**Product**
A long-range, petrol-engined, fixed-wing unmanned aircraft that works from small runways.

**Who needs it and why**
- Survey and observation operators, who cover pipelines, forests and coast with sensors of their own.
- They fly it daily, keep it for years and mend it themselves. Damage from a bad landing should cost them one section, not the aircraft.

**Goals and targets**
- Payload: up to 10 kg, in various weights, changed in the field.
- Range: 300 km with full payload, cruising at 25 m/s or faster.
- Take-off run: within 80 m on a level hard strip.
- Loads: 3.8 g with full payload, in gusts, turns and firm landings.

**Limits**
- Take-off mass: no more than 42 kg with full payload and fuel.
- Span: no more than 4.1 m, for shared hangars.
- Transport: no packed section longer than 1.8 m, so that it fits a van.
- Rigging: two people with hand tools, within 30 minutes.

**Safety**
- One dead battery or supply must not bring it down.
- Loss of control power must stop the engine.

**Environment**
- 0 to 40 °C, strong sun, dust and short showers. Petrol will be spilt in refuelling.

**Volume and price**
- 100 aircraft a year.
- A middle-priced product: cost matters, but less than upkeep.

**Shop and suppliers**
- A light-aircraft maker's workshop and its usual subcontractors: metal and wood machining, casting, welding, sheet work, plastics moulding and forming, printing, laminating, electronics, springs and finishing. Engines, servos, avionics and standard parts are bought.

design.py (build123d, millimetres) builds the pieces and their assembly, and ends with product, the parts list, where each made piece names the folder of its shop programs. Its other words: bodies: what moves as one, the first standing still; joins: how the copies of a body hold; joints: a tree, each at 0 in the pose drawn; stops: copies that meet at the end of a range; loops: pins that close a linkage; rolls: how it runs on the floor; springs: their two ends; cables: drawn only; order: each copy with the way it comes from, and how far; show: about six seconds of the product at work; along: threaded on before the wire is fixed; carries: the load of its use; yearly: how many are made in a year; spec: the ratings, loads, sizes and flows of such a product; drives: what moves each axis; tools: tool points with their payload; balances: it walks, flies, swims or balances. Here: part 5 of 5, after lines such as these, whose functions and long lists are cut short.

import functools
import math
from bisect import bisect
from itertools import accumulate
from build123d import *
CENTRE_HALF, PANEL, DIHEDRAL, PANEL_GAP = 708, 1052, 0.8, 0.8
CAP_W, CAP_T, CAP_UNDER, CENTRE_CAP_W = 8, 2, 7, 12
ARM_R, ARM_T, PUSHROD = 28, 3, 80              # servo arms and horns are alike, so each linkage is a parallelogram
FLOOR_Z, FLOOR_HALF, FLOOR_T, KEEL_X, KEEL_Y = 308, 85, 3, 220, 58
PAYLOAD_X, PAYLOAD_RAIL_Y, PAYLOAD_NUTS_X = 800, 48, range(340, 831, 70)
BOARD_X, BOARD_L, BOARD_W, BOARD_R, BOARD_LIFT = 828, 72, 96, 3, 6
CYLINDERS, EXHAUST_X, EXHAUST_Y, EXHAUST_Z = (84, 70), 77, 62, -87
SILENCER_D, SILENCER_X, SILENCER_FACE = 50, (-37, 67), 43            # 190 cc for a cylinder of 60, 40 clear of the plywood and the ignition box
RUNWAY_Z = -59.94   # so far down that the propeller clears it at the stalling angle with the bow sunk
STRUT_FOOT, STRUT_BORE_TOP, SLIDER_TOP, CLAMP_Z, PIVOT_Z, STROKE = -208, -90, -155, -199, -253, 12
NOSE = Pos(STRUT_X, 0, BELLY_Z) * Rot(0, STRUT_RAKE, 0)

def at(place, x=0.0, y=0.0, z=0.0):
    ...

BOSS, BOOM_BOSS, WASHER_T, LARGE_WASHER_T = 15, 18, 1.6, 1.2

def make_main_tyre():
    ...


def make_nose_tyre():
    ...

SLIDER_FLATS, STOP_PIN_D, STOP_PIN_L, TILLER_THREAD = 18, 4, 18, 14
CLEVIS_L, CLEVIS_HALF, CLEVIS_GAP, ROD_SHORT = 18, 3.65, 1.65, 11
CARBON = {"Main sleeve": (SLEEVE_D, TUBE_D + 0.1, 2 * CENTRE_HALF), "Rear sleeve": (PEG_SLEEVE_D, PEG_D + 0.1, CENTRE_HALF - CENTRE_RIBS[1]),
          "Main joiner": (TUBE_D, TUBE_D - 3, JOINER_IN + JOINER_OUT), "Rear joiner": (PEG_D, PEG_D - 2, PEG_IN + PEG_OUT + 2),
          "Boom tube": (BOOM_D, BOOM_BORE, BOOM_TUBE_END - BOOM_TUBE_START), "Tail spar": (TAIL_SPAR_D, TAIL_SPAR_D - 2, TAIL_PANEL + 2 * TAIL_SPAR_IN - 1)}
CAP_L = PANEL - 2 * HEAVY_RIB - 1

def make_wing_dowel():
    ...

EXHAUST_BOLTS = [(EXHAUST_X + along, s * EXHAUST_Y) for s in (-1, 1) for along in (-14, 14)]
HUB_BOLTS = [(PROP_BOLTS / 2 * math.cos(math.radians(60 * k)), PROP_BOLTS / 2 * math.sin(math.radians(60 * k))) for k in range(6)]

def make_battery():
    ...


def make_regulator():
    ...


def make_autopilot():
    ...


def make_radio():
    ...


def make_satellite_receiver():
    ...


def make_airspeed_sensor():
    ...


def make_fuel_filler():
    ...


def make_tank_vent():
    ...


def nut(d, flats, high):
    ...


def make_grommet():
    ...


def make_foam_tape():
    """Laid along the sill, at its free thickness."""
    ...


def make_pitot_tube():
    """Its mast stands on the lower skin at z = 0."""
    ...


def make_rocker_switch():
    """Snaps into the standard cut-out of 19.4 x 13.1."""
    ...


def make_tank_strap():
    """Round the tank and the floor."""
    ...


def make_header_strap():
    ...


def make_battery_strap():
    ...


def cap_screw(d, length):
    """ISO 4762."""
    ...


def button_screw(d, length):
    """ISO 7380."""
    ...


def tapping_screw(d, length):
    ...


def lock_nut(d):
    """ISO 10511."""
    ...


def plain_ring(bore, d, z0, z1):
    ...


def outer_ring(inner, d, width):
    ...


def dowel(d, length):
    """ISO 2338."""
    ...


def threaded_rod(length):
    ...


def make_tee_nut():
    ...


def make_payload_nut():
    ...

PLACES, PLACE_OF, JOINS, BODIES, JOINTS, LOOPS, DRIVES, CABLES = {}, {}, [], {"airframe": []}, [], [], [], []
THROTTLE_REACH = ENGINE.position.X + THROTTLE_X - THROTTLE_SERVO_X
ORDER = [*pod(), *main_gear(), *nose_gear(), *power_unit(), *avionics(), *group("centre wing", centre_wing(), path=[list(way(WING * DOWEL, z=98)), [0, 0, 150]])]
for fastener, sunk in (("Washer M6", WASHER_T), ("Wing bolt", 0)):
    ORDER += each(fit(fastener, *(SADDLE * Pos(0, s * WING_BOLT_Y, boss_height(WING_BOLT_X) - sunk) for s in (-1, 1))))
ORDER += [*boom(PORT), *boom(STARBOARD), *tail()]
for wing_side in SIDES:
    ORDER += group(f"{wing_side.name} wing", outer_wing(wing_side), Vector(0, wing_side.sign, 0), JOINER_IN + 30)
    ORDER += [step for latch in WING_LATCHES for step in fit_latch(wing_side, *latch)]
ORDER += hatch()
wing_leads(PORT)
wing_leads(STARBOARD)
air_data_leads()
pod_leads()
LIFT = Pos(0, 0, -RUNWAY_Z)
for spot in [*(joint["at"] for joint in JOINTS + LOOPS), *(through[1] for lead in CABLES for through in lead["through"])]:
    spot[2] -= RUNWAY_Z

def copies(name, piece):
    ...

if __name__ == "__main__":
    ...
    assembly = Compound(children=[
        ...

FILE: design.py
        *copies("Fuel filler", make_fuel_filler()),  # Fuel filler
        *copies("Tank vent", make_tank_vent()),  # Tank vent
        *copies("Filler nut", nut(12, 15, 3)),  # Filler nut
        *copies("Vent nut", nut(6, 9, 3)),  # Vent nut
        *copies("Grommet", make_grommet()),  # Grommet
        *copies("Foam tape", make_foam_tape()),  # Foam tape
        *copies("Battery", make_battery()),  # Battery
        *copies("Regulator", make_regulator()),  # Regulator
        *copies("Autopilot", make_autopilot()),  # Autopilot
        *copies("Radio", make_radio()),  # Radio
        *copies("Satellite receiver", make_satellite_receiver()),  # Satellite receiver
        *copies("Airspeed sensor", make_airspeed_sensor()),  # Airspeed sensor
        *copies("Pitot tube", make_pitot_tube()),  # Pitot tube
        *copies("Rocker switch", make_rocker_switch()),  # Rocker switch
        *copies("Main tyre", make_main_tyre()),  # Main tyre
        *copies("Nose tyre", make_nose_tyre()),  # Nose tyre
        *copies("Tank strap", make_tank_strap()),  # Tank strap
        *copies("Battery strap", make_battery_strap()),  # Battery strap
        *copies("Header strap", make_header_strap()),  # Header strap
        *copies("Tee nut", make_tee_nut()),  # Tee nut
        *copies("Payload nut", make_payload_nut()),  # Payload nut
        *copies("Board spacer", plain_ring(3.2, 6, 0, BOARD_LIFT)),  # Board spacer
        *copies("Servo screw", tapping_screw(2.9, 9.5)),  # Servo screw
        *copies("Cover screw", tapping_screw(2.2, 9.5)),  # Cover screw
        *copies("Cowl screw", tapping_screw(2.9, 13)),  # Cowl screw
        *copies("Clevis pin", cap_screw(2, 10)),  # Clevis pin
        *copies("Pushrod", threaded_rod(PUSHROD - 2 * ROD_SHORT)),  # Pushrod
        *copies("Throttle rod", threaded_rod(THROTTLE_REACH - 2 * ROD_SHORT)),  # Throttle rod
        *copies("Wing bolt", button_screw(6, 25)),  # Wing bolt
        *copies("Gear bolt", button_screw(6, 20)),  # Gear bolt
        *copies("Hanger bolt", button_screw(5, 35)),  # Hanger bolt
        *copies("Boom screw", button_screw(4, 8)),  # Boom screw
        *copies("Tail bolt", cap_screw(4, 55)),  # Tail bolt
        *copies("Block bolt", cap_screw(4, 25)),  # Block bolt
        *copies("Fork bolt", button_screw(4, 25)),  # Fork bolt
        *copies("Tie screw", cap_screw(2, 20)),  # Tie screw
        *copies("Pinch bolt", cap_screw(3, 16)),  # Pinch bolt
        *copies("Link bolt", button_screw(3, 22)),  # Link bolt
        *copies("Board bolt", button_screw(3, 16)),  # Board bolt
        *copies("Tiller screw", cap_screw(5, 12)),  # Tiller screw
        *copies("Nose axle", button_screw(5, 45)),  # Nose axle
        *copies("Main axle", cap_screw(8, 65)),  # Main axle
        *copies("Engine bolt", cap_screw(6, 35)),  # Engine bolt
        *copies("Silencer bolt", cap_screw(5, 80)),  # Silencer bolt
        *copies("Propeller bolt", cap_screw(5, 40)),  # Propeller bolt
        *copies("Lock nut M2", lock_nut(2)),  # Lock nut M2
        *copies("Lock nut M3", lock_nut(3)),  # Lock nut M3
        *copies("Lock nut M4", lock_nut(4)),  # Lock nut M4
        *copies("Lock nut M5", lock_nut(5)),  # Lock nut M5
        *copies("Lock nut M8", lock_nut(8)),  # Lock nut M8
        *copies("Nut M3", nut(3, 5.5, 2.4)),  # Nut M3
        *copies("Washer M4", plain_ring(4.3, 9, 0, 0.8)),  # Washer M4
        *copies("Servo bolt", button_screw(3, 10)),  # Servo bolt
        *copies("Washer M6", plain_ring(6.4, 12, 0, WASHER_T)),  # Washer M6
        *copies("Large washer M5", plain_ring(5.3, 15, 0, LARGE_WASHER_T)),  # Large washer M5
        *copies("Washer M8", plain_ring(8.4, 16, 0, 1.6)),  # Washer M8
        *copies("Insert M4", plain_ring(4, 5, -6, 0)),  # Insert M4
        *copies("Wing dowel", make_wing_dowel()),  # Wing dowel
        *copies("Hinge pin", dowel(2, 5)),  # Hinge pin
        *copies("Stop pin", dowel(STOP_PIN_D, STOP_PIN_L)),  # Stop pin
        *copies("Bearing 608 inner ring", plain_ring(8, 12.5, 0, 7)),  # Bearing 608 inner ring
        *copies("Bearing 608 outer ring", outer_ring(12.5, 22, 7)),  # Bearing 608 outer ring
        *copies("Bearing 625 inner ring", plain_ring(5, 8.5, 0, 5)),  # Bearing 625 inner ring
        *copies("Bearing 625 outer ring", outer_ring(8.5, 16, 5)),  # Bearing 625 outer ring
    ])


COLOUR = "#d4d8e2"
PAINT = f"{COLOUR} paint"
SERVO_NAME = "digital servo, standard size, coreless motor and metal gears, 6 V 2.1 N m, 2.5 A stalled"
ENGINE_NAME = "petrol engine 120 cc, two-stroke opposed twin motor with carburettor, 8.5 kW at 7500 rpm"


def made(material, finish, *names):
    return {name: {"folder": name.lower().replace(" ", "_"), "material": material, "finish": finish} for name in names}


def unit(name, finish, material, grams, **more):
    return {"bought": name, "finish": finish, "material": material, "grams": grams, **more}


def tapped(d, pitch, start, end):
    return {"male": False, "d": d, "pitch": pitch, "from": list(start), "to": list(end)}


def threaded(d, pitch, end):
    return {"male": True, "d": d, "pitch": pitch, "from": [0, 0, 0], "to": [0, 0, end]}


def carbon_grams(name):
    d, bore, length = CARBON[name]
    return round(math.pi / 4 * (d * d - bore * bore) * length * 0.00155)


PIECES = {
    **made("PPSU", PAINT, "Starboard pod half", "Port pod half", "Starboard hatch half", "Port hatch half"),   # petrol is spilt on these
    **made("PPSU", "light grey plastic", "Belly strip", "Back strip"),
    **made("ABS", PAINT, "Right boom half", "Left boom half", "Horn plate"),
    **made("ABS", "light grey plastic", "Boom strip"),
    **made("plywood", PAINT, "Centre top skin", "Centre lower skin", "Starboard top skin", "Port top skin", "Starboard lower skin", "Port lower skin", "Tail outer skin",
           "Starboard tail inner skin", "Port tail inner skin", "Aileron top skin", "Aileron lower skin", "Ruddervator top skin", "Ruddervator lower skin"),
    **made("spruce", PAINT, "Centre leading strip", "Starboard leading strip", "Port leading strip", "Tail leading strip"),
    **made("spruce", "spruce", "Centre trailing strip", "Outer trailing strip", "Aileron trailing strip", "Ruddervator trailing strip", "Centre stringer", "Middle stringer",
           "Outer stringer"),
    **made("PPSU", f"{COLOUR} plastic", "Cowl"),
    **made("PA12", PAINT, "Starboard wing tip", "Port wing tip", "Boom socket", "Socket nose", "Starboard tail foot", "Port tail foot", "Starboard tail top",
           "Port tail top"),
    **made("PA12", "dark grey plastic", "Starboard servo lid", "Port servo lid"),
    **made("PA12", "light grey plastic", "Boom spigot", "Boom plug", "Wing bolt block", "Front hanger block", "Rear hanger block", "Dowel block", "Hatch hook", "Plug holder",
           "Plug bracket"),
    **made("plywood", PAINT, "Firewall", "Engine pad", "End rib", "Outer rib 1", "Outer rib 3", "Outer rear spar", "Tail rear spar", "Aileron spar", "Ruddervator spar",
           "Closing rib"),
    **made("plywood", "plywood", "Floor", "Nose frame", "Bay frame", "Bay end frame", "Wing frame", "Front gear frame", "Rear gear frame", "Steering deck", "Sill",
           "Hatch rim", "Hatch arch", "Tray rail", "Avionics tray", "Engine shelf", "Saddle plate", "Gear pad", "Latch pad", "Keeper pad", "Centre main spar",
           "Centre rear spar", "Saddle rib", "Centre rib", "Outer main spar", "Outer rib 2", "Outer rib 4", "Outer rib 5", "Outer rib 6", "Outer rib 7", "Servo mount",
           "Aileron root rib", "Aileron middle rib", "Aileron tip rib", "Ruddervator rib", "Tail rib", "Front boom former", "Middle boom former", "Rear boom former",
           "Boom rib", "Pitot pad", "Nose keel", "Bay keel", "Aft bay keel", "Tank keel", "Root collar", "End collar", "Hinge block", "Nose spine", "Hatch spine",
           "Payload rail", "Battery stop"),
    **made("aluminium 6061-T6", "aluminium", "Inner aileron horn", "Outer aileron horn", "Ruddervator horn", "Tiller", "Nose hub", "Main bearing spacer",
           "Main axle spacer", "Nose bearing spacer", "Nose axle spacer", "Fork spacer", "Propeller washer", "Front hanger", "Rear hanger"),
    **made("aluminium 7075-T6", PAINT, "Main bow"),
    **made("aluminium 6061-T6", "#30343c anodised aluminium", "Main hub", "Strut clamp", "Nose link", "Nose fork"),
    **made("aluminium 7075-T6", "aluminium", "Nose strut"),
    **made("stainless steel 303", "stainless steel", "Nose slider"),
    **made("spring steel", "zinc steel", "Nose spring"),
    **made("acetal (POM)", "white plastic", "Bearing block", "Strut collar"),
    **made("HDPE", "white plastic", "Fuel tank"),
    **made("FR4", "green plastic", "Distribution board"),
    "Servo": unit(SERVO_NAME, "black plastic", "aluminium", 46),
    "Servo output": unit(SERVO_NAME, "aluminium", "aluminium", 6),
    "Steering servo": unit(SERVO_NAME + ", with servo saver", "black plastic", "aluminium", 46),
    "Steering servo output": unit(SERVO_NAME + ", with servo saver", "aluminium", "aluminium", 11),
    "Servo plug": unit("keyed three-pole servo plug 3 A", "black plastic", "PA6", 0.4),
    "Clevis": unit("aluminium clevis M3, pin M2", "aluminium", "aluminium", 1.2, threads=[tapped(3, 0.5, (CLEVIS_L, 0, 0), (9.5, 0, 0)), tapped(2, 0.4, (0, -CLEVIS_GAP, 0), (0, -CLEVIS_HALF, 0))]),
    "Fixed hinge leaf": unit("pinned nylon hinge 16 x 34", "light grey plastic", "PA6", 0.4),
    "Moving hinge leaf": unit("pinned nylon hinge 16 x 34", "light grey plastic", "PA6", 0.3),
    "Latch": unit("toggle latch 48 mm with keeper, clip", "stainless steel", "stainless steel 304", 9),
    "Latch keeper": unit("toggle latch 48 mm with keeper, clip", "stainless steel", "stainless steel 304", 2),
    "Main sleeve": unit("roll-wrapped carbon tube {:g} x {:g} x {:g}".format(*CARBON["Main sleeve"]), "black plastic", "carbon fibre", carbon_grams("Main sleeve")),
    "Rear sleeve": unit("roll-wrapped carbon tube {:g} x {:g} x {:g}".format(*CARBON["Rear sleeve"]), "black plastic", "carbon fibre", carbon_grams("Rear sleeve")),
    "Main joiner": unit("roll-wrapped carbon tube {:g} x {:g} x {:g}".format(*CARBON["Main joiner"]), "black plastic", "carbon fibre", carbon_grams("Main joiner")),
    "Rear joiner": unit("roll-wrapped carbon tube {:g} x {:g} x {:g}".format(*CARBON["Rear joiner"]), "black plastic", "carbon fibre", carbon_grams("Rear joiner")),
    "Boom tube": unit("roll-wrapped carbon tube {:g} x {:g} x {:g}".format(*CARBON["Boom tube"]), "black plastic", "carbon fibre", carbon_grams("Boom tube")),
    "Tail spar": unit("roll-wrapped carbon tube {:g} x {:g} x {:g}".format(*CARBON["Tail spar"]), "black plastic", "carbon fibre", carbon_grams("Tail spar")),
    "Tail dowel": unit("carbon rod 8 x 40", "black plastic", "carbon fibre", 3),
    "Spar cap": unit(f"carbon flat bar {CAP_W} x {CAP_T} x {CAP_L}", "black plastic", "carbon fibre", 26),
    "Centre spar cap": unit(f"carbon flat bar {CENTRE_CAP_W} x {CAP_T} x {2 * CENTRE_HALF}", "black plastic", "carbon fibre", 53),
    "Wing dowel": unit("carbon rod 10 x 90", "black plastic", "carbon fibre", 11),
    "Harness socket": unit("MPX 8-pole connector 15 A", "green plastic", "PA6", 2.5),
    "Harness plug": unit("MPX 8-pole connector 15 A", "green plastic", "PA6", 2.5),
    "Engine": unit(ENGINE_NAME, "aluminium", "aluminium", 1900, threads=[tapped(5, 0.8, (x, y, EXHAUST_Z + SILENCER_FACE), (x, y, EXHAUST_Z + SILENCER_FACE + 14)) for x, y in EXHAUST_BOLTS]),

    "Crankshaft": unit(ENGINE_NAME, "steel", "steel", 540, threads=[tapped(5, 0.8, (x, y, 0), (x, y, -15)) for x, y in HUB_BOLTS]),
    "Throttle lever": unit(ENGINE_NAME, "brass", "brass", 8),
    "Silencer": unit("silencer 50 x 104 for a 120 cc twin", "aluminium", "aluminium", 150),
    "Propeller": unit("carbon pusher propeller 24 x 16 inch", "light grey paint", "carbon fibre", 180),
    "Ignition box": unit("twin CDI ignition module 6 V 1 A", "aluminium", "aluminium", 190),
    "Fuel filter": unit("inline fuel filter in its clip", "aluminium", "aluminium", 9),
    "Header tank": unit("petrol header tank 125 ml with centre pickup", "white plastic", "HDPE", 28),
    "Fuel clunk": unit("felt fuel clunk 18 mm", "brass", "brass", 14),
    "Tank bung": unit("tank bung 25 mm with feed, fill and vent nipples", "black rubber", "rubber NBR", 24),
    "Fuel filler": unit("fuel filler valve 12 mm", "aluminium", "aluminium", 6, threads=[threaded(12, 1, -8)]),
    "Tank vent": unit("vent nipple 6 mm with a stub of 28", "aluminium", "aluminium", 3, threads=[threaded(6, 0.75, -6)]),
    "Filler nut": unit("thin nut M12 x 1", "aluminium", "aluminium", 1, threads=[tapped(12, 1, (0, 0, 0), (0, 0, 3))]),
    "Vent nut": unit("thin nut M6 x 0.75", "aluminium", "aluminium", 0.5, threads=[tapped(6, 0.75, (0, 0, 0), (0, 0, 3))]),
    "Grommet": unit("FKM grommet 14 x 6 for a wall of 9 mm", "black rubber", "rubber FKM", 2.5),
    "Foam tape": unit("self-adhesive foam tape 6 x 2", "black foam", "foam", 3),
    "Battery": unit("lithium-ion battery 2S7P 7.2 V 35 Ah with 25 A fuse, protection and thermistor", "blue plastic", "PVC", 1025),
    "Regulator": unit("regulator module 6 V 25 A with enable input and ideal-diode output", "blackened steel", "aluminium", 45),
    "Autopilot": unit("autopilot module 6 V 3 W with inertial sensors, barometer and damped mount", "dark grey plastic", "ABS", 75),
    "Radio": unit("telemetry and control radio module 5 V 2 W", "black plastic", "ABS", 30),
    "Satellite receiver": unit("satellite receiver and compass module 5 V", "black plastic", "ABS", 35),
    "Airspeed sensor": unit("airspeed sensor module 5 V", "black plastic", "ABS", 6),
    "Pitot tube": unit("pitot-static tube on a mast", "aluminium", "aluminium", 22),
    "Rocker switch": unit("snap-in double-pole rocker switch 19 x 13, 2 x 10 A", "black plastic", "PA6", 5),
    "Main tyre": unit("solid rubber tyre 130 x 42", "black rubber", "rubber NR", 190),
    "Nose tyre": unit("solid rubber tyre 88 x 28", "black rubber", "rubber NR", 75),
    "Tank strap": unit("hook-and-loop strap 20 x 800", "black fabric", "fabric", 12, flexible=True),
    "Battery strap": unit("hook-and-loop strap 20 x 300", "black fabric", "fabric", 3, flexible=True),
    "Header strap": unit("hook-and-loop strap 20 x 220", "black fabric", "fabric", 2, flexible=True),
    "Payload nut": unit("tee nut M4 x 6", "zinc steel", "steel", 1.4, threads=[tapped(4, 0.7, (0, 0, 0.8), (0, 0, -6))]),
    "Large washer M5": unit("large washer ISO 7093, 5.3 x 15 x 1.2", "stainless steel", "stainless steel 304", 1.4),
    "Tee nut": unit("tee nut M6 x 8", "zinc steel", "steel", 4, threads=[tapped(6, 1, (0, 0, 1.3), (0, 0, -8))]),
    "Board spacer": unit("nylon spacer 6 x 3.2 x 6", "white plastic", "PA6", 0.2),
    "Servo screw": {"bought": "TAPPING 2.9x9.5"},
    "Cover screw": {"bought": "TAPPING 2.2x9.5", "finish": "stainless steel"},
    "Cowl screw": {"bought": "TAPPING 2.9x13", "finish": "stainless steel"},
    "Clevis pin": {"bought": "ISO4762 M2x10"},
    "Pushrod": {"bought": "ROD M3x58"},
    "Throttle rod": {"bought": "ROD M3x150"},
    "Wing bolt": {"bought": "ISO7380 M6x25", "finish": "stainless steel"},
    "Gear bolt": {"bought": "ISO7380 M6x20", "finish": "stainless steel"},
    "Hanger bolt": {"bought": "ISO7380 M5x35", "finish": "stainless steel"},
    "Boom screw": {"bought": "ISO7380 M4x8", "finish": "stainless steel"},
    "Tail bolt": {"bought": "ISO4762 M4x55"},
    "Block bolt": {"bought": "ISO4762 M4x25"},
    "Fork bolt": {"bought": "ISO7380 M4x25", "finish": "stainless steel"},
    "Tie screw": {"bought": "ISO4762 M2x20", "finish": "stainless steel"},
    "Pinch bolt": {"bought": "ISO4762 M3x16", "finish": "stainless steel"},
    "Link bolt": {"bought": "ISO7380 M3x22", "finish": "stainless steel"},
    "Board bolt": {"bought": "ISO7380 M3x16"},
    "Tiller screw": {"bought": "ISO4762 M5x12"},
    "Nose axle": {"bought": "ISO7380 M5x45", "finish": "stainless steel"},
    "Main axle": {"bought": "ISO4762 M8x65", "finish": "stainless steel"},
    "Engine bolt": {"bought": "ISO4762 M6x35"},
    "Silencer bolt": {"bought": "ISO4762 M5x80"},
    "Propeller bolt": {"bought": "ISO4762 M5x40"},
    "Lock nut M2": {"bought": "ISO10511 M2"},
    "Lock nut M3": {"bought": "ISO10511 M3"},
    "Lock nut M4": {"bought": "ISO10511 M4"},
    "Lock nut M5": {"bought": "ISO7040 M5"},
    "Lock nut M8": {"bought": "ISO7040 M8"},
    "Nut M3": {"bought": "ISO4032 M3"},
    "Washer M4": {"bought": "ISO7089 M4"},
    "Servo bolt": {"bought": "ISO7380 M3x10"},
    "Washer M6": {"bought": "ISO7089 M6"},
    "Washer M8": {"bought": "ISO7089 M8"},
    "Insert M4": {"bought": "INSERT M4x6"},
    "Hinge pin": {"bought": "ISO2338 2x5"},
    "Stop pin": {"bought": "ISO2338 4x18"},
    "Bearing 608 inner ring": {"bought": "BEARING 608"},
    "Bearing 608 outer ring": {"bought": "BEARING 608"},
    "Bearing 625 inner ring": {"bought": "BEARING 625"},
    "Bearing 625 outer ring": {"bought": "BEARING 625"},
}

product = {
    "name": "Long-range fixed-wing UAV",
    "yearly": 100,
    "pieces": PIECES,
    "bodies": BODIES,
    # Screws in tee nuts, inserts, the nose strut and the engine take medium threadlocker, which is not listed
    "joins": JOINS,
    "joints": JOINTS,
    "loops": LOOPS,
    "stops": [{"joint": "suspension", "at": end, "between": ["Nose slider-1", "Stop pin-1"]} for end in (0, STROKE)],
    "springs": [{"copy": "Nose spring-1", "from": ["nose strut", list(at(LIFT * NOSE, z=STRUT_BORE_TOP))], "to": ["nose slider", list(at(LIFT * NOSE, z=SLIDER_TOP))]}],
    "drives": DRIVES,
    "rolls": {"along": [-1, 0, 0], "wheels": [["nose wheel", "Nose tyre-1"], ["port wheel", "Main tyre-1"], ["starboard wheel", "Main tyre-2"]]},
    "balances": True,   # it flies
    "tools": [{"on": "Floor-1", "at": [PAYLOAD_X, 0, FLOOR_Z + FLOOR_T - RUNWAY_Z], "payload_kg": 10}],
    "carries": [{"on": ["Payload rail-1", "Payload rail-2"], "newtons": 100}],
    # Supply: two 7.2 V 35 Ah packs, each with a 25 A fuse and an MPX plug (four pins a pole), each to a 6 V 25 A regulator of its own; either one flies the aircraft.
    #   The master switch holds their enable inputs off, so a broken switch leaves them on. The packs stay in the nose, and are charged through their plugs.
    # Rail: 6 V from both regulators' ideal diodes on J1 and J13; 3 A in cruise, 12 A at the greatest air loads, 22 A with all eight servos stalled at 2.5 A.
    # Servos: each has its driver and potentiometer inside and takes a pulse, and 6 V through a resettable fuse of its own, from its header: J5 steering,
    #   J6 to J8 port ruddervator and aileron pair, J9 to J11 starboard aileron pair and ruddervator, J12 throttle. At every field joint keyed plugs meet as it slides home.
    # Autopilot: 6 V through the 2 A fuse F10, eight pulses and the ignition enable on J2. Radio, satellite receiver and airspeed sensor take 5 V and data from the autopilot.
    # Ignition: 6 V 1 A on J3, through the 2 A fuse F1, the ignition switch on J4 and the transistor Q1, which opens when the enable or the rail is lost: the engine stop.
    #   The ignition box feeds both spark plugs and reads the crankshaft's Hall sensor. There are no brakes and no fans.
    "cables": CABLES,
    "order": ORDER,
    "show": [{"move": {"port aileron": 20, "starboard aileron": -20}, "seconds": 0.6},
             {"move": {"port aileron": -20, "starboard aileron": 20}, "seconds": 0.7},
             {"move": {"port aileron": 0, "starboard aileron": 0, "port ruddervator": 25, "starboard ruddervator": 25, "throttle": -30}, "seconds": 0.6},
             {"move": {"port ruddervator": -25, "starboard ruddervator": 25, "steering": 30, "propeller": 360}, "seconds": 0.7},
             {"move": {"port ruddervator": 25, "starboard ruddervator": -25, "steering": -30, "propeller": 1080}, "seconds": 0.8},
             {"move": {"port ruddervator": 0, "starboard ruddervator": 0, "steering": 0, "throttle": 37, "propeller": 2160}, "seconds": 0.7},
             {"move": {"roll": 1200, "propeller": 6480, "port ruddervator": -15, "starboard ruddervator": -15}, "seconds": 2, "steady": True}],
    "spec": {"size": [2650, 3670, None], "grams": 22200, "volts": 7.2,
             "loads": [{"on": "Floor-1", "newtons": 373, "way": [0, 0, -1], "at": [PAYLOAD_X, 0, FLOOR_Z + FLOOR_T - RUNWAY_Z]}]},   # 10 kg at 3.8 g
}
